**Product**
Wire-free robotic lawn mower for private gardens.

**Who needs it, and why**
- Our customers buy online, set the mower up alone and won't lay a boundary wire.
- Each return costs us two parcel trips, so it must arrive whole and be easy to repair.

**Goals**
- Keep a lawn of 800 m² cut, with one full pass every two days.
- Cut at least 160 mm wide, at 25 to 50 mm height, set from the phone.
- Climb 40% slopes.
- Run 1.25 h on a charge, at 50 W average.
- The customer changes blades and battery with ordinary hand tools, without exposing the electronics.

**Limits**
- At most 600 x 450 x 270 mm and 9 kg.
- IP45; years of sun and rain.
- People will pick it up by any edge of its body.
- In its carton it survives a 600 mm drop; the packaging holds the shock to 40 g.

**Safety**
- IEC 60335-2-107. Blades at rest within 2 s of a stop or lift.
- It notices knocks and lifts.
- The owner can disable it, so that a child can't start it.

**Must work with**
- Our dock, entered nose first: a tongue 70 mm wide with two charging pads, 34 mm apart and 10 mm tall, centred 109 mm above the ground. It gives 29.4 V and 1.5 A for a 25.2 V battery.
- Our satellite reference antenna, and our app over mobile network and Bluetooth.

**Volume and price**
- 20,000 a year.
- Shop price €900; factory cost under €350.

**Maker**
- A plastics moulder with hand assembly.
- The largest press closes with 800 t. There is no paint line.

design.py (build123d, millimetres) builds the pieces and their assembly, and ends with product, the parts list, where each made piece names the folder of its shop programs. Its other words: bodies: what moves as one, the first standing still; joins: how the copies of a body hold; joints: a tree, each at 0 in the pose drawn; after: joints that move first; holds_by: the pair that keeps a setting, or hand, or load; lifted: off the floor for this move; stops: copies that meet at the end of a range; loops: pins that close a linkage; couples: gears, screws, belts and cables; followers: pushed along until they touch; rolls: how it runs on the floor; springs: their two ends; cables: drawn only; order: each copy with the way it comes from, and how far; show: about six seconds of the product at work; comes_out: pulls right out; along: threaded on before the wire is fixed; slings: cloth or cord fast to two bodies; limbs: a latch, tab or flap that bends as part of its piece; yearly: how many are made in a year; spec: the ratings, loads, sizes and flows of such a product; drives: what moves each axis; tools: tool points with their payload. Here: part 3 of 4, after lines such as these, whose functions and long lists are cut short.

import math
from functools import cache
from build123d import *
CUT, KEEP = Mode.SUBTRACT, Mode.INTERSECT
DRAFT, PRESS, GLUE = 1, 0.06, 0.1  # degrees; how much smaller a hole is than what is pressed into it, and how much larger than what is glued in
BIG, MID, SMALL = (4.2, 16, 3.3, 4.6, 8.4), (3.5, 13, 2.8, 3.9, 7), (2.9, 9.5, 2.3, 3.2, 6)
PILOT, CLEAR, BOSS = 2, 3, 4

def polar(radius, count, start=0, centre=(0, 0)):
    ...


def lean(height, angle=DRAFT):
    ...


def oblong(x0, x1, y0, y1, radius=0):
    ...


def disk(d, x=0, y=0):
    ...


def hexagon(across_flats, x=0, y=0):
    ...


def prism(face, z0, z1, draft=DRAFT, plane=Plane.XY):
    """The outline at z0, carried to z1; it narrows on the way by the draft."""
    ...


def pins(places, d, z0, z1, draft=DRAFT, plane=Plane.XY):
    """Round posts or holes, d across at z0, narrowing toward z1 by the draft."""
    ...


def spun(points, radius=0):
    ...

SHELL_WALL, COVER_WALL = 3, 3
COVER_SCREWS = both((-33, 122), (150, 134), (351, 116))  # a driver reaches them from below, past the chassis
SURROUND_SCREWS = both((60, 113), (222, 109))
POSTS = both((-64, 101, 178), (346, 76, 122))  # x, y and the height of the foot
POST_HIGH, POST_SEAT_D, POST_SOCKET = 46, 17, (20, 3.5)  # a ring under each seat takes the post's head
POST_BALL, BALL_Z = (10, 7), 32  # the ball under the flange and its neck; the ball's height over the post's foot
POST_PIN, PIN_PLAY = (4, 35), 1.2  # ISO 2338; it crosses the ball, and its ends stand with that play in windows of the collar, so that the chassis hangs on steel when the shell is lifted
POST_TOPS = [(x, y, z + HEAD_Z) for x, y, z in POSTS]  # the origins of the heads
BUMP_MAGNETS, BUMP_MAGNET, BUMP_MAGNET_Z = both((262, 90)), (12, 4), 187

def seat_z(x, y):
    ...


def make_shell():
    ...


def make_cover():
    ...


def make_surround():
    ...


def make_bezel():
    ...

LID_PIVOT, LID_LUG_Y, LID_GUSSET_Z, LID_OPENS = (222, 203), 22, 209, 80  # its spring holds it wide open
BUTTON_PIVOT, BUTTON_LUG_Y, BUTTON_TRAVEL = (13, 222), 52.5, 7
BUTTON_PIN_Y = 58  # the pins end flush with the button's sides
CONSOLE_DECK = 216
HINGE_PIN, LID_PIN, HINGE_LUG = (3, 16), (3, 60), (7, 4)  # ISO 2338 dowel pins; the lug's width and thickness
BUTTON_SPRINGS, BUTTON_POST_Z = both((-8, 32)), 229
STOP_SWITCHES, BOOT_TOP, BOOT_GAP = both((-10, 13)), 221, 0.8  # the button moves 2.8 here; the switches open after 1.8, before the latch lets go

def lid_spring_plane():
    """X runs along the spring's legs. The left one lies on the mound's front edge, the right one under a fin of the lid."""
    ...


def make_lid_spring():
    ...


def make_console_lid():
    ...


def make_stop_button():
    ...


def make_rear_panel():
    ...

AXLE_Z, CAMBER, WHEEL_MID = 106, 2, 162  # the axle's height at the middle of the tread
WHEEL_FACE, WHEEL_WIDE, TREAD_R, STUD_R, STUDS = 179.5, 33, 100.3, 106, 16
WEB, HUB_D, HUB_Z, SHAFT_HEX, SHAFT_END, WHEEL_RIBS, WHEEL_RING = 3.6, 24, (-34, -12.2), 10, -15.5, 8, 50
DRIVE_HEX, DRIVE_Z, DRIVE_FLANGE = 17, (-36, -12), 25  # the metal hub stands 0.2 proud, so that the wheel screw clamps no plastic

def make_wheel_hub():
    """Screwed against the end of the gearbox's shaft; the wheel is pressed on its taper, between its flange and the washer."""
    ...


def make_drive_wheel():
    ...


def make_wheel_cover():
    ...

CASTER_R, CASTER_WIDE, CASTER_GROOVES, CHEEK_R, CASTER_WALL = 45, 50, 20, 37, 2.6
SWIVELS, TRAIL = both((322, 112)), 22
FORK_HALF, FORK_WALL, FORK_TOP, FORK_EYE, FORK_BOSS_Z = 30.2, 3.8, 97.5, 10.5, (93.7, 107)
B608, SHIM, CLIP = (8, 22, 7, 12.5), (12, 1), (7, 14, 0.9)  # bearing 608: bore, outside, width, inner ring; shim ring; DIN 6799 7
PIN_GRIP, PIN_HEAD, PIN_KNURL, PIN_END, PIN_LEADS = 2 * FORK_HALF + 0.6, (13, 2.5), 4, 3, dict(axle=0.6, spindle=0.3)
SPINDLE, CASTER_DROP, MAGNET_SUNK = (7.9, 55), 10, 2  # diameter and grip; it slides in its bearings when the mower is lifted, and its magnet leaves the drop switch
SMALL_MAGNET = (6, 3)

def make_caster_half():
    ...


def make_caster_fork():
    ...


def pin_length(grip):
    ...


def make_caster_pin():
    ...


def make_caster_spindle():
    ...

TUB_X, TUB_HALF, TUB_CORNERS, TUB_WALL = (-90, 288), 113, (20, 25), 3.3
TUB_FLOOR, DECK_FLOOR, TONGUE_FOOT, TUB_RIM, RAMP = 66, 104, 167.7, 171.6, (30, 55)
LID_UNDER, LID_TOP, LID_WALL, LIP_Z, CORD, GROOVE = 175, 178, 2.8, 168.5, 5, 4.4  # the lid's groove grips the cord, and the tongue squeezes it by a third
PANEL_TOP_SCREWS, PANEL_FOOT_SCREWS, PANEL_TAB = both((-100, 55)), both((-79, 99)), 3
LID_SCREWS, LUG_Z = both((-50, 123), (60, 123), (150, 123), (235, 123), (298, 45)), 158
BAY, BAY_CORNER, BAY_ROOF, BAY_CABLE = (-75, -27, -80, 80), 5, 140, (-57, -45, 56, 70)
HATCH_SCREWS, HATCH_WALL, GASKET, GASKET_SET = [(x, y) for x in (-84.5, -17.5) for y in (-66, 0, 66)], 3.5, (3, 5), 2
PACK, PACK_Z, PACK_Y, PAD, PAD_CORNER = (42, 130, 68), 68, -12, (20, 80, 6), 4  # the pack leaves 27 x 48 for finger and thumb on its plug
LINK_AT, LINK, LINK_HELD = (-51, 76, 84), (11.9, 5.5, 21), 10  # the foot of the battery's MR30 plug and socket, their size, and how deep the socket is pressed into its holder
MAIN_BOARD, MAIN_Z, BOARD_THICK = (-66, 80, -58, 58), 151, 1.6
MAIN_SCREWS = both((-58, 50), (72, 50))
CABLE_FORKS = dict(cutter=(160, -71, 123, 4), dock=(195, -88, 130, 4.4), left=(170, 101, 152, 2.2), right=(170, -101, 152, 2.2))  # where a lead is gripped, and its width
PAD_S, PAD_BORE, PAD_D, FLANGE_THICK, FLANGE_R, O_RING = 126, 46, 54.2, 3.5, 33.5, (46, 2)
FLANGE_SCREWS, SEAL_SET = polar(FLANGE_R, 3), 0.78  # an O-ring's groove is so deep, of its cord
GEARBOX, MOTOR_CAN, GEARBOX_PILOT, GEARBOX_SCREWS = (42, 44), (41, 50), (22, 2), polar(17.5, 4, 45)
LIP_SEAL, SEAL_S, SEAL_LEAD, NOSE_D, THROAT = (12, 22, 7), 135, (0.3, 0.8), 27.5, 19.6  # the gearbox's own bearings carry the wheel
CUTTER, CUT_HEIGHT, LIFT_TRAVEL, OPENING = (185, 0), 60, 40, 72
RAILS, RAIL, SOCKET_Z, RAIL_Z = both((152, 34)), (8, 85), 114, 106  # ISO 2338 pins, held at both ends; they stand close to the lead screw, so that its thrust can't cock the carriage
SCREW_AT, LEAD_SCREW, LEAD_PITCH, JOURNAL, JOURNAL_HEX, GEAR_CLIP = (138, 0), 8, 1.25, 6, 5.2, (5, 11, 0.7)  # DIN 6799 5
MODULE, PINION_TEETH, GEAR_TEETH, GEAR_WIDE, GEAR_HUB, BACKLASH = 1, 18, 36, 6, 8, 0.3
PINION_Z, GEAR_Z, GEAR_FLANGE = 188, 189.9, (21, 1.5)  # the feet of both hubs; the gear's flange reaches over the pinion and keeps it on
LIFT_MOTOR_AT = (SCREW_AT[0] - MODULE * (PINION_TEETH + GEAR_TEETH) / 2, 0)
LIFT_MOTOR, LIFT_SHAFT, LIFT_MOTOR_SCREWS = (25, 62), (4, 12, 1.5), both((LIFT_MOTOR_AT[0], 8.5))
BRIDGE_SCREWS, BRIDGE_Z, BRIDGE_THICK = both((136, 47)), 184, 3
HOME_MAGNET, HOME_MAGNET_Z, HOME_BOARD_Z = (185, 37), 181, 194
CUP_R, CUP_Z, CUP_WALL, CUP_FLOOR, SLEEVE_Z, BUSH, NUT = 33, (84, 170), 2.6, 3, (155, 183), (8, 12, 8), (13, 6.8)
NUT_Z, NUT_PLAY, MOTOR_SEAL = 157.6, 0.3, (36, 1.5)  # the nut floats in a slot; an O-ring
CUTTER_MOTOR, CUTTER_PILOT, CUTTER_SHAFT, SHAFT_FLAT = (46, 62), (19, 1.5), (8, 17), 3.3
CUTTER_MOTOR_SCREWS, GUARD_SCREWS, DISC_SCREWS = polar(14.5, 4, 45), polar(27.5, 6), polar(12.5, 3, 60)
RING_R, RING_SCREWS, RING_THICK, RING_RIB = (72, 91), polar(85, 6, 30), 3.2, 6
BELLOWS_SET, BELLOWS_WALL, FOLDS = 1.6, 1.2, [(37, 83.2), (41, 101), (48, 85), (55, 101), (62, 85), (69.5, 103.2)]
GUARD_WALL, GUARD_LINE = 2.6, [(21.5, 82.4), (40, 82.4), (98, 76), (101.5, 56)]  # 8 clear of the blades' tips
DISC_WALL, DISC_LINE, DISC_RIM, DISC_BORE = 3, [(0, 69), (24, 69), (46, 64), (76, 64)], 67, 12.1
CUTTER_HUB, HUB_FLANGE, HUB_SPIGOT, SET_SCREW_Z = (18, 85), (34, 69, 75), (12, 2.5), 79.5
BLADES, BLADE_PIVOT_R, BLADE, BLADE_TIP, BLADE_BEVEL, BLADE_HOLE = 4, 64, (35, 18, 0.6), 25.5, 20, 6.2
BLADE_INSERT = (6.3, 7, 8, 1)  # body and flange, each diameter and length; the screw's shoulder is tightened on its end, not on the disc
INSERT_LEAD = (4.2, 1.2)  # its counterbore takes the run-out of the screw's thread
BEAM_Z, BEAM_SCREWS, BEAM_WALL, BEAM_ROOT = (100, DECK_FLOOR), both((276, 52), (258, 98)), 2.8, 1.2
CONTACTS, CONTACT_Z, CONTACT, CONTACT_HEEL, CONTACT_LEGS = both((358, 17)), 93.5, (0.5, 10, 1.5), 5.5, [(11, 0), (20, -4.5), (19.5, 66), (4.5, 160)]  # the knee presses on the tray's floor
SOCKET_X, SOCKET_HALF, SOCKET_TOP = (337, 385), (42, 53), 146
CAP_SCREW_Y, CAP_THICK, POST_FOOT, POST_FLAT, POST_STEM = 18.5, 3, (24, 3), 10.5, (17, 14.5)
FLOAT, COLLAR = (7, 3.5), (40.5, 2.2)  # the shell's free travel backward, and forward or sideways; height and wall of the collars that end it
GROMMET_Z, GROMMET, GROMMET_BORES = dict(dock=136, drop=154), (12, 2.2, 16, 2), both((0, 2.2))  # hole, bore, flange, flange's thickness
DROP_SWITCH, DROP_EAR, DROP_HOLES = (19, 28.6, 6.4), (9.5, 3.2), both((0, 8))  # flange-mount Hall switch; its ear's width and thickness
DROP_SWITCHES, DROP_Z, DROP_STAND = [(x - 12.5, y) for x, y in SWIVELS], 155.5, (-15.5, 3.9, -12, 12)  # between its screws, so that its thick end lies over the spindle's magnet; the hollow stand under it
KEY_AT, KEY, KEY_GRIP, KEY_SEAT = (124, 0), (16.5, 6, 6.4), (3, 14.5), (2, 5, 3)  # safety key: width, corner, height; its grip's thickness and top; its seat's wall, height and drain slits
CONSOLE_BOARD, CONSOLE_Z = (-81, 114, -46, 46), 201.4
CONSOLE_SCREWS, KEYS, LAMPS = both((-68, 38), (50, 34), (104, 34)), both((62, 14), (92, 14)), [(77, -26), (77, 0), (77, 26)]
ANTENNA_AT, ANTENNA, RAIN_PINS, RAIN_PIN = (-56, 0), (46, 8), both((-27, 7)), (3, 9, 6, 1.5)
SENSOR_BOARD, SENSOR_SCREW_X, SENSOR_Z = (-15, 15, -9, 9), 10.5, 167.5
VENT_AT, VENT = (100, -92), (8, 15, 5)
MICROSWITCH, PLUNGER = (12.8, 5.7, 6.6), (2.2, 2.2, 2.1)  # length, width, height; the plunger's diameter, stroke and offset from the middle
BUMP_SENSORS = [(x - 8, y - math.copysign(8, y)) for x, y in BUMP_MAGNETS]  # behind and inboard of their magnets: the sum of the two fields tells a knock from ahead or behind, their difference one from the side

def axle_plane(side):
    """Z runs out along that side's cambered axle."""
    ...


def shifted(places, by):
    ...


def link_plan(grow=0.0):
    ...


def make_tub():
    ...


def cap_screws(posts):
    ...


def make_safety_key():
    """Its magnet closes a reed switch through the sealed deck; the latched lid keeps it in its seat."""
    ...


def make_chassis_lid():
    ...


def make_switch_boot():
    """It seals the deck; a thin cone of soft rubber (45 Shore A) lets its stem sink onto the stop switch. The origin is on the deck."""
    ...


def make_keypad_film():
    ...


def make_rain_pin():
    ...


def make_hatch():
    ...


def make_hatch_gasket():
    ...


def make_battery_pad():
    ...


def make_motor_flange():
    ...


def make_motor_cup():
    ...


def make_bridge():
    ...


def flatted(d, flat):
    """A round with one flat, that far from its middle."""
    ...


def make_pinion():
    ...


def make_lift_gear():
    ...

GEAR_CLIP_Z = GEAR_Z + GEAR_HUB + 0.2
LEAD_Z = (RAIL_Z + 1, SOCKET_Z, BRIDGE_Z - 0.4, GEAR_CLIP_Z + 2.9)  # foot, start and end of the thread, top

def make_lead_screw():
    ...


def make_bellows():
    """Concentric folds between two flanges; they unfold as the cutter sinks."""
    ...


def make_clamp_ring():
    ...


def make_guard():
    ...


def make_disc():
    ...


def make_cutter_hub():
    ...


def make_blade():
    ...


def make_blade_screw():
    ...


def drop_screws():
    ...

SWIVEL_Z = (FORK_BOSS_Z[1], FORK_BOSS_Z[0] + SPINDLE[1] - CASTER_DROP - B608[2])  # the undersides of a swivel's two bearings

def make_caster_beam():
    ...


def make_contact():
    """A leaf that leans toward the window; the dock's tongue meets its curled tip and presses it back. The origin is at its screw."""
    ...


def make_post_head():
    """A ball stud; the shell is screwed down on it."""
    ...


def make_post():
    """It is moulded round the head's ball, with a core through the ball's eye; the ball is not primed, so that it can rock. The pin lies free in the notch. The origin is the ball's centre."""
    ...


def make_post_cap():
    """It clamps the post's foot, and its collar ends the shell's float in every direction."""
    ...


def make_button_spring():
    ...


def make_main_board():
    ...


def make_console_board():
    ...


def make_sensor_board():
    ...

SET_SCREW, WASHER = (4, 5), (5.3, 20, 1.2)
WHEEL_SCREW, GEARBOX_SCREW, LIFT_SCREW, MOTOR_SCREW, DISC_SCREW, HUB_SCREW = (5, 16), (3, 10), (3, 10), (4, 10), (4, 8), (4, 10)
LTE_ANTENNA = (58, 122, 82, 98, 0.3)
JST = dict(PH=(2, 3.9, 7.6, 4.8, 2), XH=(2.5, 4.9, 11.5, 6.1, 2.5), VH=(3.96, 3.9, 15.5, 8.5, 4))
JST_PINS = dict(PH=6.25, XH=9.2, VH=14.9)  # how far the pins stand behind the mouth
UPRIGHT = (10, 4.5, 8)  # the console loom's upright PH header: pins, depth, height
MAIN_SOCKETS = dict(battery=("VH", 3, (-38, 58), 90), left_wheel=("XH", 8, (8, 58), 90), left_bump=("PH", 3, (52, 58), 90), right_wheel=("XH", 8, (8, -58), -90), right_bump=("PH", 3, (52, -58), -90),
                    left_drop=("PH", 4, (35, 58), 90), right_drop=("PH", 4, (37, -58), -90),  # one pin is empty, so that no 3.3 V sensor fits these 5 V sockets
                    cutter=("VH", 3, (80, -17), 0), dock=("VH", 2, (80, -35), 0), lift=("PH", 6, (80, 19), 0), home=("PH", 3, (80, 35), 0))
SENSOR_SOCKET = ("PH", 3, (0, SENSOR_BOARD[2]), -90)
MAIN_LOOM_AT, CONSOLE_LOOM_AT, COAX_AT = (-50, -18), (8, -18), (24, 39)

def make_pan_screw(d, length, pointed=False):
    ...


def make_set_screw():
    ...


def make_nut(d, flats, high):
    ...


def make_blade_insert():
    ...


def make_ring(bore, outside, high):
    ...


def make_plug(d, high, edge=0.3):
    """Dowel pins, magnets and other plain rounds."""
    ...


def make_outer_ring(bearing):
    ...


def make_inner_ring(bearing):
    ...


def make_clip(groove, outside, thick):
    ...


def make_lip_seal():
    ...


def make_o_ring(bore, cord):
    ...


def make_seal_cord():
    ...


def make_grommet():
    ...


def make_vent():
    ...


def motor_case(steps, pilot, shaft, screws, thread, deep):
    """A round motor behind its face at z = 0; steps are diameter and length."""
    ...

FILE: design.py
def tapped(places, d, pitch, z0, z1):
    return [{"male": False, "d": d, "pitch": pitch, "from": [x, y, z0], "to": [x, y, z1]} for x, y in places]


WHEEL_SHAFT = (WHEEL_FACE + DRIVE_Z[0] - PAD_S, WHEEL_FACE + SHAFT_END - PAD_S, 14)  # shoulder, end, depth of the M5 thread
LIFT_MOTOR_HOLES, LIFT_PILOT, TAPPED_DEEP = shifted(LIFT_MOTOR_SCREWS, (-LIFT_MOTOR_AT[0], 0)), (7, 2.5), 9


def make_wheel_motor():
    return motor_case([GEARBOX, (MOTOR_CAN[0], MOTOR_CAN[1] - 8), (MOTOR_CAN[0] - 3, 8)], GEARBOX_PILOT, LIP_SEAL[0], GEARBOX_SCREWS, GEARBOX_SCREW[0], TAPPED_DEEP)


def make_wheel_shaft():
    (shoulder, end, deep), r = WHEEL_SHAFT, LIP_SEAL[0] / 2
    with BuildPart() as shaft:
        add(pins([(0, 0)], 2 * r, -12, shoulder, 0) + [prism(hexagon(SHAFT_HEX), shoulder, end, 0)])
        add(spun([(0, -12), (r, -12), (r, shoulder - 1.4), (r - 0.4, shoulder), (r - 0.4, end - 1), (r - 1, end), (0, end)]), mode=KEEP)  # lead-ins for the seal and the hub
        add(pins([(0, 0)], WHEEL_SCREW[0], end, end - deep, 0), mode=CUT)
    return shaft.part


def make_cutter_motor():
    return motor_case([(CUTTER_MOTOR[0], 8), (CUTTER_MOTOR[0] - 1, CUTTER_MOTOR[1] - 18), (CUTTER_MOTOR[0], 10)], CUTTER_PILOT, CUTTER_SHAFT[0], CUTTER_MOTOR_SCREWS, MOTOR_SCREW[0], TAPPED_DEEP)


def make_lift_motor():
    return motor_case([(LIFT_MOTOR[0], 23), (LIFT_MOTOR[0] - 0.6, 31), (LIFT_MOTOR[0] - 2, LIFT_MOTOR[1] - 54)], LIFT_PILOT, LIFT_SHAFT[0], LIFT_MOTOR_HOLES, LIFT_SCREW[0], TAPPED_DEEP)


def make_flat_shaft(d, length, flat, thread=0):
    with BuildPart() as shaft:
        add(pins([(0, 0)], d, -12, 4, 0) + [prism(flatted(d, flat), 4, length, 0)])
        add(spun([(0, -12), (d, -12), (d, length - d / 2 - 0.4), (d / 2 - 0.4, length), (0, length)]), mode=KEEP)
        add(pins([(0, 0)], thread, length, length - TAPPED_DEEP, 0) if thread else [], mode=CUT)
    return shaft.part


def make_battery():
    wide, long, high = PACK
    with BuildPart() as pack:
        extrude(oblong(-wide / 2, wide / 2, -long / 2, long / 2, 9), high)
        fillet(pack.edges().group_by(Axis.Z)[0] + pack.edges().group_by(Axis.Z)[-1], 1.5)
    return pack.part

def make_battery_link():
    with BuildPart() as link:
        extrude(link_plan(), LINK[2])
    return link.part


def make_microswitch():
    """The origin is under its plunger."""
    (long, wide, high), (d, stroke, off) = MICROSWITCH, PLUNGER
    with BuildPart() as switch:
        extrude(oblong(off - long / 2, off + long / 2, -wide / 2, wide / 2), high)
        add(pins([(0, 0)], d + 0.1, high, high - 2 * stroke, 0), mode=CUT)
    return switch.part


def make_drop_switch():
    """The origin is between its screws; the Hall element lies in the thick end."""
    (wide, long, high), (ear, thick) = DROP_SWITCH, DROP_EAR
    with BuildPart() as switch:
        extrude(oblong(-ear / 2, wide - ear / 2, -long / 2, long / 2, 1) - [disk(SMALL[CLEAR], *p) for p in DROP_HOLES], thick)
        extrude(oblong(ear / 2, wide - ear / 2, -long / 2, long / 2, 1), high)
    return switch.part


def make_gnss_antenna():
    (d, high), patch = ANTENNA, 28
    with BuildPart() as antenna:
        add([make_plug(d, high / 2), prism(oblong(-patch / 2, patch / 2, -patch / 2, patch / 2, 3), high / 2, high, 0)])
    return antenna.part


def make_lte_antenna():
    with BuildPart() as antenna:
        extrude(oblong(*LTE_ANTENNA[:4], 2), LTE_ANTENNA[4])
    return antenna.part


def socket_pins(spec):
    (family, count, mouth, way), pitch = spec, JST[spec[0]][0]
    return [tuple(Vector(mouth) + Vector(-JST_PINS[family], pitch * (k - (count - 1) / 2)).rotate(Axis.Z, way))[:2] for k in range(count)]


def make_socket(family, count):
    """A side-entry header with its keyed plug in; the mouth faces +X."""
    pitch, ends, deep, high, out = JST[family]
    half = (pitch * (count - 1) + ends) / 2
    with BuildPart() as socket:
        extrude(oblong(-deep, 0, -half, half), high)
        add([prism(oblong(0, out, 0.4 - half, half - 0.4), 0.6, high - 0.6, 0), prism(oblong(-2, out, -pitch / 2, pitch / 2), high - 0.6, high + 0.4, 0)])
    return socket.part


def make_upright_socket():
    (count, deep, high), (pitch, ends, *_) = UPRIGHT, JST["PH"]
    half = (pitch * (count - 1) + ends) / 2
    with BuildPart() as socket:
        extrude(oblong(-deep / 2, deep / 2, -half, half), high - 2)
        add(prism(oblong(0.6 - deep / 2, deep / 2 - 0.4, 0.2 - half, half - 0.2), high - 2, high, 0))
    return socket.part


TERMINAL = (0.6, 4.6, 10)  # thickness, from the screw to the upright barrel, height


def make_terminal():
    thick, reach, high = TERMINAL
    with BuildPart() as terminal:
        extrude(disk(6) + oblong(-reach, 0, -1.6, 1.6) - disk(SMALL[CLEAR]), thick)
        add([prism(oblong(-reach - thick / 2, thick / 2 - reach, -1.6, 1.6), 0, 4, 0), *pins([(-reach, 0)], 3.4, 4, high, 0)])
    return terminal.part


# ---------------------------------------------------------------- assembly
MOWER = Rot(0, 0, -90)  # the nose points to -y
FLIP, SIDES = Rot(180, 0, 0), (1, -1)
BOARD_TOP, CONSOLE_TOP, MOTOR_Z = MAIN_Z + BOARD_THICK, CONSOLE_Z + BOARD_THICK, CUP_Z[0] + CUP_FLOOR
BAY_X, SPINDLE_TOP = (BAY[0] + BAY[1]) / 2, FORK_BOSS_Z[0] + pin_length(SPINDLE[1])
BLADE_PIVOTS, CASTER_AXLES = polar(BLADE_PIVOT_R, BLADES, 0, CUTTER), [(x - TRAIL, y, CASTER_R) for x, y in SWIVELS]
SENSOR_PLACES = [Pos(x, y, SENSOR_Z - BOARD_THICK) * Rot(0, 0, 90 - 90 * math.copysign(1, y)) for x, y in BUMP_SENSORS] + [Pos(*HOME_MAGNET, HOME_BOARD_Z + BOARD_THICK) * Rot(0, 0, 90) * FLIP]


def at(x=0, y=0, z=0):
    return MOWER * Pos(x, y, z)


def on_axle(side, s, x=0, y=0):
    return MOWER * axle_plane(side).location * Pos(x, y, s)


def on_caster(axle, side, out):
    """Z runs along the caster's axle toward that side."""
    return at(*axle) * Rot(-90 * side, 0, 0) * Pos(0, 0, out)


def socket_place(spec, z):
    return Pos(*spec[2], z) * Rot(0, 0, spec[3])


def sockets(family, count):
    return [MOWER * socket_place(spec, BOARD_TOP) for spec in MAIN_SOCKETS.values() if spec[:2] == (family, count)]


if __name__ == "__main__":
    big, mid, small = (make_pan_screw(*screw[:2], pointed=True) for screw in (BIG, MID, SMALL))
    outer_608, inner_608, caster_pin, clip = make_outer_ring(B608), make_inner_ring(B608), make_caster_pin(), make_clip(*CLIP)
    hinge_pin, small_magnet = make_plug(*HINGE_PIN), make_plug(*SMALL_MAGNET, 0.1)
    assembly = Compound(children=[
        at() * make_tub(),  # Tub-1
        at() * make_chassis_lid(),  # Chassis lid-1
        at(z=(TUB_RIM + LID_UNDER) / 2) * make_seal_cord(),  # Seal cord-1
        *[at(x, y, LID_TOP) * big for x, y in LID_SCREWS],  # Lid screw
        at() * make_rear_panel(),  # Rear panel-1
        *[at(x, y, LID_TOP + PANEL_TAB) * big for x, y in PANEL_TOP_SCREWS],  # Panel top screw
        *[at(x, y, TUB_FLOOR - PANEL_TAB) * FLIP * big for x, y in PANEL_FOOT_SCREWS],  # Panel foot screw
        *[at(TUB_X[1] + lean(z - TUB_FLOOR), 0, z) * Rot(0, 90 + DRAFT, 0) * make_grommet() for z in GROMMET_Z.values()],  # Grommet
        at(*VENT_AT, LID_TOP) * make_vent(),  # Vent-1
        at(BAY_X, PACK_Y, PACK_Z) * make_battery(),  # Battery-1
        at(*LINK_AT) * make_battery_link(),  # Battery connector-1
        *[at(BAY_X, PACK_Y, z) * make_battery_pad() for z in (TUB_FLOOR - GASKET_SET, BAY_ROOF - PAD[2])],  # Battery pad
        at() * make_hatch(),  # Hatch-1
        at(z=TUB_FLOOR - GASKET_SET) * make_hatch_gasket(),  # Hatch gasket-1
        *[at(x, y, TUB_FLOOR - GASKET_SET - HATCH_WALL) * FLIP * mid for x, y in HATCH_SCREWS],  # Hatch screw
        *[on_axle(side, PAD_S) * make_wheel_motor() for side in SIDES],  # Wheel motor
        *[on_axle(side, PAD_S) * make_wheel_shaft() for side in SIDES],  # Wheel motor shaft
        *[on_axle(side, PAD_S) * make_motor_flange() for side in SIDES],  # Motor flange
        *[on_axle(side, PAD_S - SEAL_SET * O_RING[1] / 2) * make_o_ring(*O_RING) for side in SIDES],  # Flange O-ring
        *[on_axle(side, SEAL_S + LIP_SEAL[2]) * FLIP * make_lip_seal() for side in SIDES],  # Lip seal
        *[on_axle(side, PAD_S + FLANGE_THICK, *p) * make_pan_screw(*GEARBOX_SCREW) for side in SIDES for p in GEARBOX_SCREWS],  # Gearbox screw
        *[on_axle(side, PAD_S + FLANGE_THICK, *p) * big for side in SIDES for p in FLANGE_SCREWS],  # Flange screw
        *[on_axle(side, WHEEL_FACE) * make_drive_wheel() for side in SIDES],  # Drive wheel
        *[on_axle(side, WHEEL_FACE) * make_wheel_hub() for side in SIDES],  # Wheel hub
        *[on_axle(side, WHEEL_FACE + DRIVE_Z[1]) * make_ring(*WASHER) for side in SIDES],  # Wheel washer
        *[on_axle(side, WHEEL_FACE + DRIVE_Z[1] + WASHER[2]) * make_pan_screw(*WHEEL_SCREW) for side in SIDES],  # Wheel screw
        *[on_axle(side, WHEEL_FACE) * make_wheel_cover() for side in SIDES],  # Wheel cover
        *[at(x, y, RAIL_Z) * make_plug(*RAIL, 0.8) for x, y in RAILS],  # Rail
        at(*CUTTER) * make_motor_cup(),  # Motor cup-1
        *[at(x, y, z) * make_ring(BUSH[0] + 0.06, *BUSH[1:]) for z in (SLEEVE_Z[0], SLEEVE_Z[1] - BUSH[2]) for x, y in RAILS],  # Bush
        at(*SCREW_AT, NUT_Z) * make_nut(LEAD_SCREW, *NUT),  # Lift nut-1
        at(*HOME_MAGNET, HOME_MAGNET_Z - SMALL_MAGNET[1]) * small_magnet,  # Home magnet-1
        at(*SCREW_AT) * make_lead_screw(),  # Lead screw-1
        at(*SCREW_AT, GEAR_Z + GEAR_HUB) * FLIP * make_lift_gear(),  # Lift gear-1
        at(*SCREW_AT, GEAR_CLIP_Z) * make_clip(*GEAR_CLIP),  # Gear clip-1
        at() * make_bridge(),  # Bridge-1
        *[at(x, y, BRIDGE_Z + BRIDGE_THICK) * mid for x, y in BRIDGE_SCREWS],  # Bridge screw
        at(*LIFT_MOTOR_AT, BRIDGE_Z) * make_lift_motor(),  # Lift motor-1
        at(*LIFT_MOTOR_AT, BRIDGE_Z) * Rot(0, 0, 180 / PINION_TEETH) * make_flat_shaft(*LIFT_SHAFT),  # Lift motor shaft-1
        at(*LIFT_MOTOR_AT, PINION_Z + GEAR_HUB) * Rot(0, 0, 180 / PINION_TEETH) * FLIP * make_pinion(),  # Pinion-1
        *[at(x, y, BRIDGE_Z + BRIDGE_THICK) * make_pan_screw(*LIFT_SCREW) for x, y in LIFT_MOTOR_SCREWS],  # Lift motor screw
        at(*CUTTER, MOTOR_Z - SEAL_SET * MOTOR_SEAL[1] / 2) * make_o_ring(*MOTOR_SEAL),  # Motor O-ring-1
        at(*CUTTER, MOTOR_Z) * FLIP * make_cutter_motor(),  # Cutter motor-1
        at(*CUTTER, MOTOR_Z) * FLIP * make_flat_shaft(*CUTTER_SHAFT, SHAFT_FLAT, HUB_SCREW[0]),  # Cutter motor shaft-1
        *[at(x, y, CUP_Z[0]) * FLIP * make_pan_screw(*MOTOR_SCREW) for x, y in shifted(CUTTER_MOTOR_SCREWS, CUTTER)],  # Cutter motor screw
        at(*CUTTER) * make_bellows(),  # Bellows-1
        at(*CUTTER) * make_clamp_ring(),  # Clamp ring-1
        *[at(x, y, DECK_FLOOR - BELLOWS_SET - RING_THICK) * FLIP * mid for x, y in shifted(RING_SCREWS, CUTTER)],  # Ring screw
        at(*CUTTER) * make_guard(),  # Guard-1
        *[at(x, y, GUARD_LINE[0][1] - GUARD_WALL) * FLIP * mid for x, y in shifted(GUARD_SCREWS, CUTTER)],  # Guard screw
        at(*CUTTER) * make_cutter_hub(),  # Cutter hub-1
        at(*CUTTER, HUB_FLANGE[1] - HUB_SPIGOT[1]) * FLIP * make_pan_screw(*HUB_SCREW),  # Hub screw-1
        at(CUTTER[0] + SHAFT_FLAT + SET_SCREW[1], CUTTER[1], SET_SCREW_Z) * Rot(0, 90, 0) * make_set_screw(),  # Set screw-1
        at(*CUTTER) * make_disc(),  # Cutting disc-1
        *[at(x, y, DISC_LINE[0][1] - DISC_WALL) * FLIP * make_pan_screw(*DISC_SCREW) for x, y in shifted(DISC_SCREWS, CUTTER)],  # Disc screw
        *[at(x, y, CUT_HEIGHT) * Rot(0, 0, 360 * k / BLADES) * make_blade() for k, (x, y) in enumerate(BLADE_PIVOTS)],  # Blade
        *[at(x, y, CUT_HEIGHT) * make_blade_screw() for x, y in BLADE_PIVOTS],  # Blade screw
        *[at(x, y, DISC_LINE[-1][1] - DISC_WALL) * make_blade_insert() for x, y in BLADE_PIVOTS],  # Blade insert
        at() * make_caster_beam(),  # Caster beam-1
        *[at(x, y, BEAM_Z[0]) * FLIP * big for x, y in BEAM_SCREWS],  # Beam screw
        *[at(x, y, CONTACT_Z) * make_contact() for x, y in CONTACTS],  # Charging contact
        *[at(x, y, CONTACT_Z + CONTACT[0]) * make_terminal() for x, y in CONTACTS],  # Ring terminal
        *[at(x, y, CONTACT_Z + CONTACT[0] + TERMINAL[0]) * small for x, y in CONTACTS],  # Contact screw
        *[at(x, y, z) * outer_608 for x, y in SWIVELS for z in SWIVEL_Z],  # Swivel bearing outer
        *[at(x, y, z) * inner_608 for x, y in SWIVELS for z in SWIVEL_Z],  # Swivel bearing inner
        *[at(x, y) * make_caster_fork() for x, y in SWIVELS],  # Caster fork
        *[at(x, y, FORK_BOSS_Z[0]) * make_caster_spindle() for x, y in SWIVELS],  # Caster spindle
        *[at(x, y, FORK_BOSS_Z[0] + SPINDLE[1]) * Rot(0, 0, -90 * side) * clip for (x, y), side in zip(SWIVELS, SIDES)],  # Spindle clip
        *[at(x, y, SPINDLE_TOP - MAGNET_SUNK) * small_magnet for x, y in SWIVELS],  # Drop magnet
        *[at(x, y, DROP_Z) * make_drop_switch() for x, y in DROP_SWITCHES],  # Drop switch
        *[at(x, y, DROP_Z + DROP_EAR[1]) * small for x, y in drop_screws()],  # Drop switch screw
        *[on_caster(axle, side, 0) * make_caster_half() for axle in CASTER_AXLES for side in SIDES],  # Caster half
        *[on_caster(axle, side, CASTER_WIDE / 2 - B608[2]) * outer_608 for axle in CASTER_AXLES for side in SIDES],  # Caster bearing outer
        *[on_caster(axle, side, CASTER_WIDE / 2 - B608[2]) * inner_608 for axle in CASTER_AXLES for side in SIDES],  # Caster bearing inner
        *[on_caster(axle, side, CASTER_WIDE / 2) * make_ring(B608[0] + 0.1, *SHIM) for axle in CASTER_AXLES for side in SIDES],  # Spacer ring
        *[on_caster(axle, -side, -FORK_HALF) * caster_pin for axle, side in zip(CASTER_AXLES, SIDES)],  # Caster axle
        *[on_caster(axle, -side, PIN_GRIP - FORK_HALF) * clip for axle, side in zip(CASTER_AXLES, SIDES)],  # Axle clip
        at(z=MAIN_Z) * make_main_board(),  # Main board-1
        *[at(x, y, BOARD_TOP) * small for x, y in MAIN_SCREWS],  # Main board screw
        *[place * make_socket("VH", 3) for place in sockets("VH", 3)],  # Power socket
        *[place * make_socket("VH", 2) for place in sockets("VH", 2)],  # Dock socket
        *[place * make_socket("XH", 8) for place in sockets("XH", 8)],  # Wheel socket
        *[place * make_socket("PH", 6) for place in sockets("PH", 6)],  # Lift socket
        *[place * make_socket("PH", 4) for place in sockets("PH", 4)],  # Drop socket
        *[place * make_socket("PH", 3) for place in sockets("PH", 3) + [MOWER * board * socket_place(SENSOR_SOCKET, BOARD_THICK) for board in SENSOR_PLACES]],  # Sensor socket
        *[place * make_upright_socket() for place in (at(*MAIN_LOOM_AT, BOARD_TOP), at(*CONSOLE_LOOM_AT, CONSOLE_Z) * FLIP)],  # Console socket
        *[MOWER * board * make_sensor_board() for board in SENSOR_PLACES],  # Sensor board
        *[MOWER * board * Pos(way * SENSOR_SCREW_X, 0) * FLIP * small for board in SENSOR_PLACES for way in SIDES],  # Sensor screw
        at(z=CONSOLE_Z) * make_console_board(),  # Console board-1
        *[at(x, y, CONSOLE_Z) * FLIP * small for x, y in CONSOLE_SCREWS],  # Console screw
        at(*ANTENNA_AT, CONSOLE_TOP) * make_gnss_antenna(),  # GNSS antenna-1
        at(z=LID_UNDER - LTE_ANTENNA[4]) * make_lte_antenna(),  # LTE antenna-1
        *[at(x, y, CONSOLE_DECK) * make_rain_pin() for x, y in RAIN_PINS],  # Rain pin
        *[at(x, y, CONSOLE_TOP) * make_plug(2, CONSOLE_DECK - RAIN_PIN[1] - CONSOLE_TOP) for x, y in RAIN_PINS],  # Rain contact
        at(z=CONSOLE_DECK) * make_keypad_film(),  # Keypad film-1
        at(*KEY_AT, CONSOLE_DECK) * make_safety_key(),  # Safety key-1
        at(*KEY_AT, CONSOLE_DECK + 0.2) * make_plug(*BUMP_MAGNET, 0.1),  # Key magnet-1
        at() * make_stop_button(),  # Stop button-1
        *[at(x, y, CONSOLE_DECK) * make_button_spring() for x, y in BUTTON_SPRINGS],  # Button spring
        *[at(x, y, CONSOLE_TOP) * make_microswitch() for x, y in STOP_SWITCHES],  # Stop switch
        *[at(x, y, CONSOLE_TOP + MICROSWITCH[2] - PLUNGER[1]) * make_plug(PLUNGER[0], 2 * PLUNGER[1], 0.5) for x, y in STOP_SWITCHES],  # Switch plunger
        *[at(x, y, CONSOLE_DECK) * make_switch_boot() for x, y in STOP_SWITCHES],  # Switch boot
        *[on_caster((BUTTON_PIVOT[0], 0, BUTTON_PIVOT[1]), side, BUTTON_PIN_Y - HINGE_PIN[1]) * hinge_pin for side in SIDES],  # Button pin
        at() * make_console_lid(),  # Console lid-1
        on_caster((LID_PIVOT[0], 0, LID_PIVOT[1]), 1, -LID_PIN[1] / 2) * make_plug(*LID_PIN),  # Lid pin-1
        MOWER * lid_spring_plane().location * make_lid_spring(),  # Lid spring-1
        *[at(x, y, z + BALL_Z) * make_post() for x, y, z in POSTS],  # Shell post
        *[at(*p) * make_post_head() for p in POST_TOPS],  # Post head
        *[at(*p) * make_post_cap() for p in POSTS],  # Post cap
        *[on_caster((x, y, z + BALL_Z), 1, -POST_PIN[1] / 2) * make_plug(*POST_PIN) for x, y, z in POSTS],  # Post pin
        *[at(x, y, p[2] + CAP_THICK) * mid for p in POSTS for x, y in cap_screws([p])],  # Cap screw
        at() * make_shell(),  # Shell-1
        *[at(x, y, z + POST_HIGH + SHELL_WALL) * mid for x, y, z in POSTS],  # Post screw
        at() * make_cover(),  # Cover-1
        at() * make_surround(),  # Surround-1
        at() * make_bezel(),  # Bezel-1
        *[at(x, y, seat_z(x, y) - SHELL_WALL) * FLIP * mid for x, y in COVER_SCREWS + SURROUND_SCREWS],  # Cover screw
        *[at(x, y, BUMP_MAGNET_Z) * make_plug(*BUMP_MAGNET, 0.1) for x, y in BUMP_MAGNETS],  # Bump magnet
    ])


# ---------------------------------------------------------------- product
def spot(x, y, z):
    """A point or direction of the mower's frame, in the product's."""
    return [round(y, 3), round(-x, 3), round(z, 3)]


def copies(name, count, first=1):
    return [f"{name}-{k}" for k in range(first, first + count)]


def made(folder, material, finish, **more):
    return {"folder": folder, "material": material, "finish": finish, **more}


def unit(name, finish, material, grams, **more):
    return {"bought": name, "finish": finish, "material": material, "grams": grams, **more}


def put(names, way=None, travel=0, **more):
    return {"put": [names] if isinstance(names, str) else names, **({"from": way, "travel": travel} if way else {}), **more}


def pairs(firsts, seconds, how):
    return [[a, b, how] for a, b in zip(firsts, seconds if isinstance(seconds, list) else [seconds] * len(firsts))]


def hinge(name, on, moves, point, axis, **more):
    return {"name": name, "type": "hinge", "on": on, "moves": moves, "at": spot(*point), "axis": axis, **more}


def cable(d, colour, *legs):
    """Legs are a body and the points on it; the cable runs smoothly through them."""
    points = [(body, Vector(p)) for body, *some in legs for p in some]
    ways = [((b - a).normalized() + (c - b).normalized()).normalized() for (_, a), (_, b), (_, c) in zip(points, points[1:], points[2:])]
    ways = [(points[1][1] - points[0][1]).normalized(), *ways, (points[-1][1] - points[-2][1]).normalized()]
    return {"d": d, "finish": f"{colour} rubber", "through": [[body, spot(*p), spot(*way)] for (body, p), way in zip(points, ways)]}


def lead(spec, frame=Pos(0, 0, BOARD_TOP), out=5):
    """Where a lead leaves its plug, and a point further on."""
    *_, high, stands = JST[spec[0]]
    return [tuple((frame * socket_place(spec, 0) * Pos(stands + d, 0, high / 2)).position) for d in (0, out)]


def sway(travel):
    """The angle of a post at which its head meets the collar."""
    return math.floor(10 * math.degrees(math.asin(travel / (BALL_Z - POST_BEND)))) / 10


UP, DOWN, AHEAD, BEHIND, LEFT, RIGHT = (spot(*way) for way in ((0, 0, 1), (0, 0, -1), (1, 0, 0), (-1, 0, 0), (0, 1, 0), (0, -1, 0)))
OUTWARD = {side: [round(c, 5) for c in (axle_plane(side).z_dir.Y, 0, axle_plane(side).z_dir.Z)] for side in SIDES}
NAMED = [(1, 1, "left"), (2, -1, "right")]
GREY, RED, BLACK, DARK = "#7a7a7a plastic", "#c00a1e plastic", "#1c1c1c plastic", "#383836 plastic"
POST_BEND = POST_FOOT[1] + 1  # the height at which a post bends
SWAY_BACK, SWAY_AHEAD = (sway(travel) for travel in FLOAT)
BOOT_TRAVEL = round(BUTTON_TRAVEL + 0.4 - math.degrees(BOOT_GAP / (BUTTON_PIVOT[0] - STOP_SWITCHES[0][0])), 1)
WHEEL_MOTOR = "brushless planetary gear motor 42 mm, 24 V 20 W, 140:1, 36 rpm, 3 N m, with Hall sensors, shaft in two ball bearings for 200 N"
CUTTER_DRIVE = "brushless motor 46 mm, 24 V 50 W, 2850 rpm, 0.17 N m, 0.3 N m peak, sealed ball bearings"
LIFT_DRIVE = "gear motor 25 mm, 24 V 3 W, 200 rpm, 0.1 N m, with encoder"
STOP_SWITCH = "long-stroke microswitch 12.8 x 5.7, changeover, 1 A 30 V, 1.2 N, switches after 0.8 of 2.2 mm, board mount"
SENSOR_FRAMES = [board * Pos(0, 0, BOARD_THICK) for board in SENSOR_PLACES]


def wheel_unit_steps(k, side, name):
    out = OUTWARD[side]
    return [{"group": f"{name} drive", "steps": [
        put([f"Wheel motor-{k}", f"Wheel motor shaft-{k}"]), put(f"Motor flange-{k}", out, 50), put(copies("Gearbox screw", 4, 4 * k - 3), out, 30), put(f"Lip seal-{k}", out, 40)]},
        put(f"Flange O-ring-{k}", out, 20), put(f"@{name} drive", out, 110), put(copies("Flange screw", 3, 3 * k - 2), out, 30)]


def caster_steps(k, side, name):
    a, b, (outer, inner) = 2 * k - 1, 2 * k, (LEFT, RIGHT)[::side]
    return [{"group": f"{name} caster wheel", "steps": [
        put(f"Caster half-{b}"), put(f"Caster half-{a}", LEFT, 20), put([f"Caster bearing outer-{a}", f"Caster bearing inner-{a}"], LEFT, 15),
        put([f"Caster bearing outer-{b}", f"Caster bearing inner-{b}"], RIGHT, 15), put(f"Spacer ring-{a}", LEFT, 10), put(f"Spacer ring-{b}", RIGHT, 10)]},
        {"group": f"{name} caster", "steps": [
            put(f"Caster fork-{k}"), put(f"Caster spindle-{k}", DOWN, 125), put(f"Drop magnet-{k}", UP, 10), put(f"@{name} caster wheel", DOWN, 65),
            put(f"Caster axle-{k}", outer, 75), put(f"Axle clip-{k}", BEHIND, 15)]},
        put(f"@{name} caster", DOWN, 100), put(f"Spindle clip-{k}", outer, 15), put(f"Drop switch-{k}", UP, 20), put(copies("Drop switch screw", 2, a), UP, 20)]


def wheel_steps(k, side, name):
    out = OUTWARD[side]
    return [{"group": f"{name} wheel", "steps": [put(f"Wheel hub-{k}"), put(f"Drive wheel-{k}", out, 30)]},
            put(f"@{name} wheel", out, 40), *[put(f"{piece}-{k}", out, 40) for piece in ("Wheel washer", "Wheel screw", "Wheel cover")]]


def through_fork(name, aside=0.0):
    """On its way toward the tail."""
    x, y, z, _ = CABLE_FORKS[name]
    return [(x + dx, y + aside, z) for dx in (6, 0, -6)]


def link_leads():
    """From the pack to its plug, and from the socket through the bay's roof to the main board."""
    foot, below, top, above = ((*LINK_AT[:2], LINK_AT[2] + z) for z in (0, -3, LINK[2], LINK[2] + 3))
    loop = [(-53, 75, 72), (-60, 72, 68), (-67, 70, 72), (-70.5, 69, 82), (-70, 66, 102), (-64, 62, 113), (-52, 60, 117), (-40, 61, 114), (-34, 62, 104), (-34, 60, 92), (-36, PACK_Y + PACK[1] / 2, 82)]
    return [cable(4, "red", ("chassis", foot, below, *loop)),
            cable(4, "red", ("chassis", top, above, (-51, 71, 124), (-51, 65, 140), (-54, 68, 150), (-62, 79, 156), (-63, 91, 158), (-51, 99, 158), (-39, 91, 158), (-38, 78, 157), *lead(MAIN_SOCKETS["battery"], out=3)[::-1]))]


def wheel_cable(side, name):
    end = axle_plane(side).from_local_coords((0, 0, PAD_S - GEARBOX[1] - MOTOR_CAN[1]))
    route = [tuple(end), (0, side * 26, end.Z), (2, side * 15, 105.5), (5, side * 11, 115.5), (7, side * 15, 125), (9, side * 26, 129),
             (9, side * 48, 128.5), (8, side * 72, 127), (8, side * 82, 131), (8, side * 86.5, 141.5), (8, side * 82, 151.5), (8, side * 72, 155.7)]
    return cable(4.5, "black", ("chassis", *route, *lead(MAIN_SOCKETS[f"{name}_wheel"])[::-1]))


def bump_cable(k, side, name):
    """It lies free, with a loop, so that the chassis lid can be laid beside the tub."""
    route = [(244, 58, 164), (215, 61, 163), (110, 64, 163), (97, 75, 163), (110, 86, 163), (146, 86, 163), (157, 86, 152), (146, 86, 141), (90, 84, 144), (62, 80, 153)]
    return cable(3.5, "grey", ("chassis", *lead(SENSOR_SOCKET, SENSOR_FRAMES[k - 1]), *[(x, side * y, z) for x, y, z in route], *lead(MAIN_SOCKETS[f"{name}_bump"])[::-1]))


def through_grommet(name, y):
    return [(x, y, GROMMET_Z[name]) for x in (303, 293, 281, 277, 273)]


def drop_cable(k, side, name):
    (x, y), (wide, long, high) = DROP_SWITCHES[k - 1], DROP_SWITCH
    start = [(x + wide / 2, y - side * (long / 2 + out), DROP_Z + high / 2) for out in (0, 6)]
    route = [(315, side * 50, 157), (313, side * 14, 155), *through_grommet("drop", GROMMET_BORES[k - 1][1]), (264, side * 9, 154), (244, side * 55, 152), (200, side * 96, 152), *through_fork(name),
             (100, side * 98, 152), (50, side * 92, 154), (37, side * 78, 155)]
    return cable(2.2, "grey", ("chassis", *start, *route, *lead(MAIN_SOCKETS[f"{name}_drop"])[::-1]))


def dock_cable(side, colour):
    (x, y), top, pair = CONTACTS[side < 0], CONTACT_Z + CONTACT[0] + TERMINAL[2], GROMMET_BORES[side < 0][1]
    route = [(x - TERMINAL[1], y, top), (x - TERMINAL[1], y, top + 2), (SOCKET_X[0] + 5, y, 120), (SOCKET_X[0] + 4, y, 144), (SOCKET_X[0] - 2, y * 0.9, 152), (318, 2 * pair, 141), *through_grommet("dock", pair), (264, pair - 4, 135), (252 - pair / 2, pair - 25, 132),
             (228 - pair / 2, pair - 74, 130), *through_fork("dock", pair / 2), (150, pair - 84, 134), (108, pair - 48, 154)]
    return cable(2.2, colour, ("chassis", *route, *[(px, py + 0.9 * pair, pz) for px, py, pz in lead(MAIN_SOCKETS["dock"])[::-1]]))


product = {
    "name": "Wire-free robotic lawn mower",
    "yearly": 20000,
    "pieces": {
        "Shell": made("shell", "ASA", GREY),
        "Cover": made("cover", "ASA", RED),
        "Surround": made("surround", "ASA", GREY),
        "Bezel": made("bezel", "ASA", GREY),
        "Console lid": made("console_lid", "ASA", "#222222 plastic"),
        "Stop button": made("stop_button", "ASA", "#d8303a plastic"),
        "Safety key": made("safety_key", "ASA", "#d8303a plastic"),
        "Rear panel": made("rear_panel", "ASA", GREY),
        "Drive wheel": made("drive_wheel", "PP", DARK),
        "Wheel hub": made("wheel_hub", "aluminium A380", "aluminium"),
        "Wheel cover": made("wheel_cover", "ASA", "#444444 plastic"),

        "Caster half": made("caster_half", "ASA", "#303030 plastic"),
        "Caster fork": made("caster_fork", "PA6-GF30", BLACK),
        "Caster spindle": made("caster_spindle", "stainless steel 304", "stainless steel"),
        "Caster axle": made("caster_pin", "cold-heading steel C10C", "zinc steel"),
        "Tub": made("tub", "ABS", BLACK),
        "Chassis lid": made("chassis_lid", "ABS", BLACK),
        "Keypad film": made("keypad_film", "PET", "dark grey plastic", flexible=True),  # clear over the three lamps
        "Switch boot": made("switch_boot", "rubber EPDM", "black rubber"),
        "Rain pin": made("rain_pin", "stainless steel 304", "stainless steel"),
        "Hatch": made("hatch", "ABS", BLACK),
        "Hatch gasket": made("hatch_gasket", "foam", "black foam"),
        "Battery pad": made("battery_pad", "foam", "dark grey foam"),
        "Motor flange": made("motor_flange", "aluminium A380", "aluminium"),
        "Motor cup": made("motor_cup", "PA6-GF30", "dark grey plastic"),
        "Bridge": made("bridge", "PA6-GF30", "dark grey plastic"),
        "Pinion": made("pinion", "acetal (POM)", "white plastic"),
        "Lift gear": made("lift_gear", "PA6", "white plastic"),
        "Lead screw": made("lead_screw", "stainless steel 304", "stainless steel", threads=[{"male": True, "d": LEAD_SCREW, "pitch": LEAD_PITCH, "from": [0, 0, LEAD_Z[1]], "to": [0, 0, LEAD_Z[2]]}]),
        "Bellows": made("bellows", "rubber EPDM", "black rubber"),
        "Clamp ring": made("clamp_ring", "PA6-GF30", BLACK),
        "Guard": made("guard", "PP-GF30", BLACK),
        "Cutting disc": made("disc", "PA6-GF30", "dark grey plastic"),
        "Cutter hub": made("cutter_hub", "aluminium 6061-T6", "aluminium"),
        "Blade": made("blade", "stainless steel 420", "stainless steel"),
        "Blade screw": made("blade_screw", "bolt steel 23MnB4", "zinc steel"),
        "Caster beam": made("caster_beam", "PA6-GF30", BLACK),
        "Charging contact": made("contact", "phosphor bronze", "nickel", flexible=True),
        "Shell post": made("post", "rubber EPDM", "black rubber"),
        "Post head": made("post_head", "PA6-GF30", BLACK),
        "Post cap": made("post_cap", "PA6-GF30", BLACK),
        "Button spring": made("button_spring", "stainless steel 304", "stainless steel"),
        "Lid spring": made("lid_spring", "stainless steel 304", "stainless steel"),
        "Main board": made("main_board", "FR4", "green"),
        "Console board": made("console_board", "FR4", "green"),
        "Sensor board": made("sensor_board", "FR4", "green"),
        "Wheel motor": unit(WHEEL_MOTOR, "steel", "steel", 480, threads=tapped(GEARBOX_SCREWS, 3, 0.5, 0, -TAPPED_DEEP)),
        "Wheel motor shaft": unit(WHEEL_MOTOR, "steel", "steel", 40, threads=tapped([(0, 0)], 5, 0.8, WHEEL_SHAFT[1], WHEEL_SHAFT[1] - WHEEL_SHAFT[2])),
        "Cutter motor": unit(CUTTER_DRIVE, "aluminium", "aluminium", 380, threads=tapped(CUTTER_MOTOR_SCREWS, 4, 0.7, 0, -TAPPED_DEEP)),
        "Cutter motor shaft": unit(CUTTER_DRIVE, "steel", "steel", 12, threads=tapped([(0, 0)], 4, 0.7, CUTTER_SHAFT[1], CUTTER_SHAFT[1] - TAPPED_DEEP)),
        "Lift motor": unit(LIFT_DRIVE, "steel", "steel", 95, threads=tapped(LIFT_MOTOR_HOLES, 3, 0.5, 0, -TAPPED_DEEP)),
        "Lift motor shaft": unit(LIFT_DRIVE, "steel", "steel", 3),
        "Battery": unit("lithium-ion battery pack 25.2 V 2.5 Ah, 7 x 18650, with protection board, thermistor and fuse", "blue plastic", "plastic", 450),
        "GNSS antenna": unit("active GNSS patch antenna L1/L2, 46 x 8, board mount", "beige ceramic", "ceramic", 38),
        "LTE antenna": unit("self-adhesive LTE flex antenna 64 x 16 with U.FL lead", "black plastic", "plastic", 1),
        "Rain contact": unit("spring-loaded contact pin 2 x 4 as fitted, surface mount", "gold", "brass", 0.1),
        "Drop switch": unit("sealed Hall switch 28.6 x 19 x 6.4, flange mount, IP67, 5 V, open collector, on over 10 mT, off under 6 mT, with three-core lead", "black plastic", "plastic", 6),
        "Stop switch": unit(STOP_SWITCH, "black plastic", "plastic", 0.6),
        "Switch plunger": unit(STOP_SWITCH, "red plastic", "plastic", 0.1),
        # Each plug is drawn in its socket as one piece
        "Battery connector": unit("MR30 plug and socket, 3 poles, 15 A", "yellow plastic", "PA6", 3),
        "Power socket": unit("JST VH side-entry header and plug, 3 pins, 10 A", "white plastic", "PA6", 2.5),
        "Dock socket": unit("JST VH side-entry header and plug, 2 pins, 10 A", "white plastic", "PA6", 1.8),
        "Wheel socket": unit("JST XH side-entry header and plug, 8 pins, 3 A", "white plastic", "PA6", 2),
        "Lift socket": unit("JST PH side-entry header and plug, 6 pins, 2 A", "white plastic", "PA6", 0.8),
        "Drop socket": unit("JST PH side-entry header and plug, 4 pins, 2 A", "white plastic", "PA6", 0.5),
        "Sensor socket": unit("JST PH side-entry header and plug, 3 pins, 2 A", "white plastic", "PA6", 0.4),
        "Console socket": unit("JST PH top-entry header and plug, 10 pins, 2 A", "white plastic", "PA6", 1.2),
        "Ring terminal": unit("ring terminal M3 for 0.75 mm2, bent 90 degrees", "tin", "brass", 0.6),
        "Seal cord": unit("closed-cell foam sealing cord 5 mm, EPDM sponge, joined to a ring", "black foam", "foam", 12),
        "Grommet": unit("sealing grommet for a 12 mm hole, 3 mm panel, two leads of 2.2 mm", "black rubber", "rubber EPDM", 1.3),
        "Vent": unit("snap-in membrane vent for an 8 mm hole, IP67", "light grey plastic", "PA6", 1),
        "Lip seal": unit("rotary shaft seal 12 x 22 x 7, type A, nbr", "black rubber", "rubber", 4.1),
        "Bush": unit("sintered bronze bush 8 x 12 x 8, oil-soaked", "bronze", "sintered bronze", 3.4),
        "Spacer ring": unit("spacer ring 8 x 12 x 1, stainless", "stainless steel", "stainless steel 304", 0.5),
        **{name: {"bought": f"ORING {bore}x{cord}"} for name, (bore, cord) in (("Flange O-ring", O_RING), ("Motor O-ring", MOTOR_SEAL))},
        "Rail": {"bought": f"ISO2338 {RAIL[0]}x{RAIL[1]}"},
        "Lift nut": {"bought": f"ISO4032 M{LEAD_SCREW}", "finish": "brass", "material": "brass"},
        "Blade insert": unit("flanged press-in insert M4 x 8, knurled and counterbored, body 6.3, flange 8", "brass", "brass", 1.3, threads=tapped([(0, 0)], 4, 0.7, INSERT_LEAD[1], BLADE_INSERT[1] + BLADE_INSERT[3])),
        "Wheel washer": unit("large or penny washer M5, 20 x 1.2, zinc steel", "zinc steel", "steel", 2.8),
        **{f"{name} magnet": {"bought": f"MAGNET {d}x{high}"} for (d, high), names in ((BUMP_MAGNET, ("Bump", "Key")), (SMALL_MAGNET, ("Home", "Drop"))) for name in names},
        **{name: {"bought": f"ISO2338 {d}x{length}", "finish": "stainless steel", "material": "stainless steel 304"} for name, (d, length) in (("Button pin", HINGE_PIN), ("Lid pin", LID_PIN), ("Post pin", POST_PIN))},
        **{name: {"bought": f"DIN6799 {CLIP[0]}"} for name in ("Spindle clip", "Axle clip")},
        "Gear clip": {"bought": f"DIN6799 {GEAR_CLIP[0]}"},
        **{f"{name} bearing {race}": unit("sealed ball bearing 608-2RS, 8 x 22 x 7", "steel", "steel", grams) for name in ("Swivel", "Caster") for race, grams in (("outer", 8), ("inner", 4))},
        # These metric screws and the blade screws come with a locking patch (DIN 267-28), the gearbox screws also with a sealing ring under the head
        "Set screw": {"bought": f"ISO4026 M{SET_SCREW[0]}x{SET_SCREW[1]}"},
        **{f"{name} screw": {"bought": f"ISO7045 M{d}x{length}"} for name, (d, length) in
           (("Wheel", WHEEL_SCREW), ("Gearbox", GEARBOX_SCREW), ("Lift motor", LIFT_SCREW), ("Cutter motor", MOTOR_SCREW), ("Disc", DISC_SCREW), ("Hub", HUB_SCREW))},
        **{f"{name} screw": {"bought": f"TAPPING {screw[0]}x{screw[1]}"} for screw, names in
           ((BIG, ("Lid", "Panel top", "Panel foot", "Flange", "Beam")), (MID, ("Hatch", "Bridge", "Ring", "Guard", "Cap", "Post", "Cover")), (SMALL, ("Contact", "Main board", "Sensor", "Console", "Drop switch"))) for name in names},
    },
    "bodies": {
        "chassis": ["Tub-1"],
        **{f"{name} wheel": [f"{piece}-{k}" for piece in ("Wheel motor shaft", "Wheel hub", "Drive wheel", "Wheel washer", "Wheel screw", "Wheel cover")] for k, _, name in NAMED},
        "carriage": ["Motor cup-1", *copies("Bush", 4), "Lift nut-1", "Home magnet-1", "Motor O-ring-1", "Cutter motor-1", *copies("Cutter motor screw", 4), "Guard-1", *copies("Guard screw", len(GUARD_SCREWS))],
        "lead screw": ["Lead screw-1", "Lift gear-1", "Gear clip-1"],
        "pinion": ["Lift motor shaft-1", "Pinion-1"],
        "cutter": ["Cutter motor shaft-1", "Cutter hub-1", "Hub screw-1", "Set screw-1", "Cutting disc-1", *copies("Disc screw", 3), *copies("Blade screw", BLADES), *copies("Blade insert", BLADES)],
        **{f"blade {k}": [f"Blade-{k}"] for k in range(1, BLADES + 1)},
        **{f"{name} {race} race": [f"Swivel bearing inner-{2 * k - lower}"] for k, _, name in NAMED for race, lower in (("lower", 1), ("upper", 0))},
        **{f"{name} fork": [f"{piece}-{k}" for piece in ("Caster fork", "Caster spindle", "Spindle clip", "Drop magnet", "Caster axle", "Axle clip")]
           + [c for piece in ("Caster bearing inner", "Spacer ring") for c in copies(piece, 2, 2 * k - 1)] for k, _, name in NAMED},
        **{f"{name} caster": copies("Caster half", 2, 2 * k - 1) + copies("Caster bearing outer", 2, 2 * k - 1) for k, _, name in NAMED},
        "console lid": ["Console lid-1"],
        "safety key": ["Safety key-1", "Key magnet-1"],
        "stop button": ["Stop button-1"],
        **{f"{name} plunger": [f"Switch plunger-{k}"] for k, _, name in NAMED},
        **{f"post {k}": [post] for k, post in enumerate(copies("Shell post", len(POSTS)), 1)},
        "shell": ["Shell-1", "Cover-1", "Surround-1", "Bezel-1", *copies("Cover screw", 10), *copies("Bump magnet", 2), *copies("Post head", 4), *copies("Post pin", 4), *copies("Post screw", 4)],
    },
    "joins": [
        *pairs(copies("Drive wheel", 2), copies("Wheel hub", 2), "press"), *pairs(copies("Lip seal", 2), copies("Motor flange", 2), "press"),
        *pairs(copies("Wheel cover", 2), copies("Drive wheel", 2), "snap"), *pairs(copies("Bush", 4), "Motor cup-1", "press"), ["Home magnet-1", "Motor cup-1", "glue"],
        ["Gear clip-1", "Lead screw-1", "snap"], ["Pinion-1", "Lift motor shaft-1", "press"], *pairs(copies("Blade insert", BLADES), "Cutting disc-1", "press"),
        *pairs(copies("Swivel bearing outer", 4), "Caster beam-1", "press"), *pairs(copies("Caster bearing outer", 4), copies("Caster half", 4), "press"),
        *pairs(copies("Caster spindle", 2) + copies("Caster axle", 2), copies("Caster fork", 2) * 2, "press"),
        # The inner rings are a push fit, which a hand undoes
        *[[f"Caster bearing inner-{n}", f"Caster axle-{(n + 1) // 2}", "press"] for n in range(1, 5)],
        *pairs(copies("Spindle clip", 2) + copies("Axle clip", 2), copies("Caster spindle", 2) + copies("Caster axle", 2), "snap"),
        ["Caster half-1", "Caster half-2", "weld"], ["Caster half-3", "Caster half-4", "weld"],  # by ultrasound; the bead that melts away is left off
        *pairs(copies("Drop magnet", 2), copies("Caster spindle", 2), "glue"), ["Key magnet-1", "Safety key-1", "glue"],
        *pairs(copies("Grommet", 2), "Tub-1", "snap"), *pairs(["Vent-1", *copies("Switch boot", 2)], "Chassis lid-1", "snap"), ["Bezel-1", "Shell-1", "snap"],
        *pairs(["Battery pad-1", "Hatch gasket-1"], "Hatch-1", "glue"), ["Battery pad-2", "Tub-1", "glue"], ["Battery connector-1", "Tub-1", "press"], *pairs(copies("Bump magnet", 2), "Shell-1", "glue"),
        *pairs(copies("Post pin", 4), copies("Post head", 4), "press"),
        *pairs([*copies("Button pin", 2), "Lid pin-1"], "Chassis lid-1", "press"), *pairs(["Keypad film-1", "LTE antenna-1", *copies("Rain pin", 2)], "Chassis lid-1", "glue"),
        *pairs([*copies("Power socket", 2), "Dock socket-1", *copies("Wheel socket", 2), "Lift socket-1", *copies("Drop socket", 2), *copies("Sensor socket", 3), "Console socket-1"], "Main board-1", "solder"),
        *pairs(copies("Sensor socket", 3, 4), copies("Sensor board", 3), "solder"), *pairs(["Console socket-2", "GNSS antenna-1", *copies("Rain contact", 2), *copies("Stop switch", 2)], "Console board-1", "solder"),
    ],
    "joints": [
        *[hinge(f"{name} wheel", "chassis", f"{name} wheel", (0, side * WHEEL_MID, AXLE_Z), [side * c for c in OUTWARD[side]]) for _, side, name in NAMED],
        {"name": "height", "type": "slide", "on": "chassis", "moves": "carriage", "at": spot(*CUTTER, SLEEVE_Z[0]), "axis": UP, "range": [-LIFT_TRAVEL, 0]},
        hinge("lead screw", "chassis", "lead screw", (*SCREW_AT, BRIDGE_Z), UP),
        hinge("pinion", "chassis", "pinion", (*LIFT_MOTOR_AT, BRIDGE_Z), UP),
        hinge("cutter", "carriage", "cutter", (*CUTTER, MOTOR_Z), UP),
        *[hinge(f"blade {k}", "cutter", f"blade {k}", (*p, CUT_HEIGHT), UP) for k, p in enumerate(BLADE_PIVOTS, 1)],
        *[hinge(f"{name} {joint}", "chassis", f"{name} {race} race", (*SWIVELS[k - 1], z), UP) for k, _, name in NAMED for joint, race, z in zip(("swivel", "upper bearing"), ("lower", "upper"), SWIVEL_Z)],
        *[{"name": f"{name} drop", "type": "slide", "on": f"{name} lower race", "moves": f"{name} fork", "at": spot(*SWIVELS[k - 1], SWIVEL_Z[0]), "axis": DOWN, "range": [0, CASTER_DROP], "lifted": True}
          for k, _, name in NAMED],
        *[hinge(f"{name} caster", f"{name} fork", f"{name} caster", CASTER_AXLES[k - 1], LEFT) for k, _, name in NAMED],
        hinge("console lid", "chassis", "console lid", (LID_PIVOT[0], 0, LID_PIVOT[1]), LEFT, range=[0, LID_OPENS], holds_by=["Console lid-1", "Stop button-1"], after={"stop button": BUTTON_TRAVEL}),
        {"name": "safety key", "type": "slide", "on": "chassis", "moves": "safety key", "at": spot(*KEY_AT, CONSOLE_DECK), "axis": UP, "range": [0, 20], "comes_out": True, "holds_by": "hand",
         "after": {"stop button": BUTTON_TRAVEL, "console lid": LID_OPENS}},
        hinge("stop button", "chassis", "stop button", (BUTTON_PIVOT[0], 0, BUTTON_PIVOT[1]), RIGHT, range=[0, BUTTON_TRAVEL]),
        *[{"name": f"{name} plunger", "type": "slide", "on": "chassis", "moves": f"{name} plunger", "at": spot(*STOP_SWITCHES[k - 1], CONSOLE_TOP), "axis": DOWN, "range": [0, PLUNGER[1]]} for k, _, name in NAMED],
        # The posts bend along their length and every way, so the shell also gives sideways
        *[hinge(f"post {k}", "chassis", f"post {k}", (x, y, z + POST_BEND), LEFT, range=[-SWAY_BACK, SWAY_AHEAD], flexes=f"Shell post-{k}") for k, (x, y, z) in enumerate(POSTS, 1)],
        hinge("shell float", "post 1", "shell", (*POSTS[0][:2], POSTS[0][2] + BALL_Z), LEFT, range=[-SWAY_AHEAD, SWAY_BACK]),
    ],
    "loops": [{"between": ["shell", f"post {k}"], "type": "ball", "at": spot(x, y, z + BALL_Z), "axis": LEFT} for k, (x, y, z) in enumerate(POSTS[1:], 2)],
    "stops": [
        {"joint": "console lid", "at": 0, "between": ["Console lid-1", "Chassis lid-1"]}, {"joint": "console lid", "at": LID_OPENS, "between": ["Console lid-1", "Chassis lid-1"]},
        {"joint": "stop button", "at": 0, "between": ["Stop button-1", "Chassis lid-1"]}, {"joint": "stop button", "at": BUTTON_TRAVEL, "between": ["Stop button-1", "Chassis lid-1"]},
        {"joint": "safety key", "at": 0, "between": ["Safety key-1", "Chassis lid-1"]},
        *[{"joint": "post 1", "at": end, "between": ["Post head-1", "Post cap-1"]} for end in (-SWAY_BACK, SWAY_AHEAD)],
        *[{"joint": f"{name} drop", "at": end, "between": [f"{piece}-{k}", f"Swivel bearing inner-{2 * k - lower}"]} for k, _, name in NAMED
          for end, piece, lower in ((0, "Caster fork", 1), (CASTER_DROP, "Spindle clip", 0))],
    ],
    "couples": [
        {"follows": "lead screw", "drive": "height", "ratio": -360 / LEAD_PITCH, "between": ["Lead screw-1", "Lift nut-1"]},
        {"follows": "pinion", "drive": "lead screw", "ratio": -GEAR_TEETH / PINION_TEETH, "between": ["Pinion-1", "Lift gear-1"]},
    ],
    "drives": [
        *[{"joint": f"{name} wheel", "by": [f"Wheel motor-{k}", f"Wheel motor shaft-{k}"], "rated": 3, "peak": 4.5, "speed": 200, "brake": False} for k, _, name in NAMED],
        {"joint": "cutter", "by": ["Cutter motor-1", "Cutter motor shaft-1"], "rated": 0.17, "peak": 0.3, "speed": 17100, "brake": False},
        {"joint": "height", "by": ["Lift motor-1", "Lift motor shaft-1"], "rated": 50, "peak": 120, "speed": 2, "brake": False},
    ],
    "tools": [{"on": "Cutting disc-1", "at": spot(*CUTTER, CUT_HEIGHT), "payload_kg": 0}],
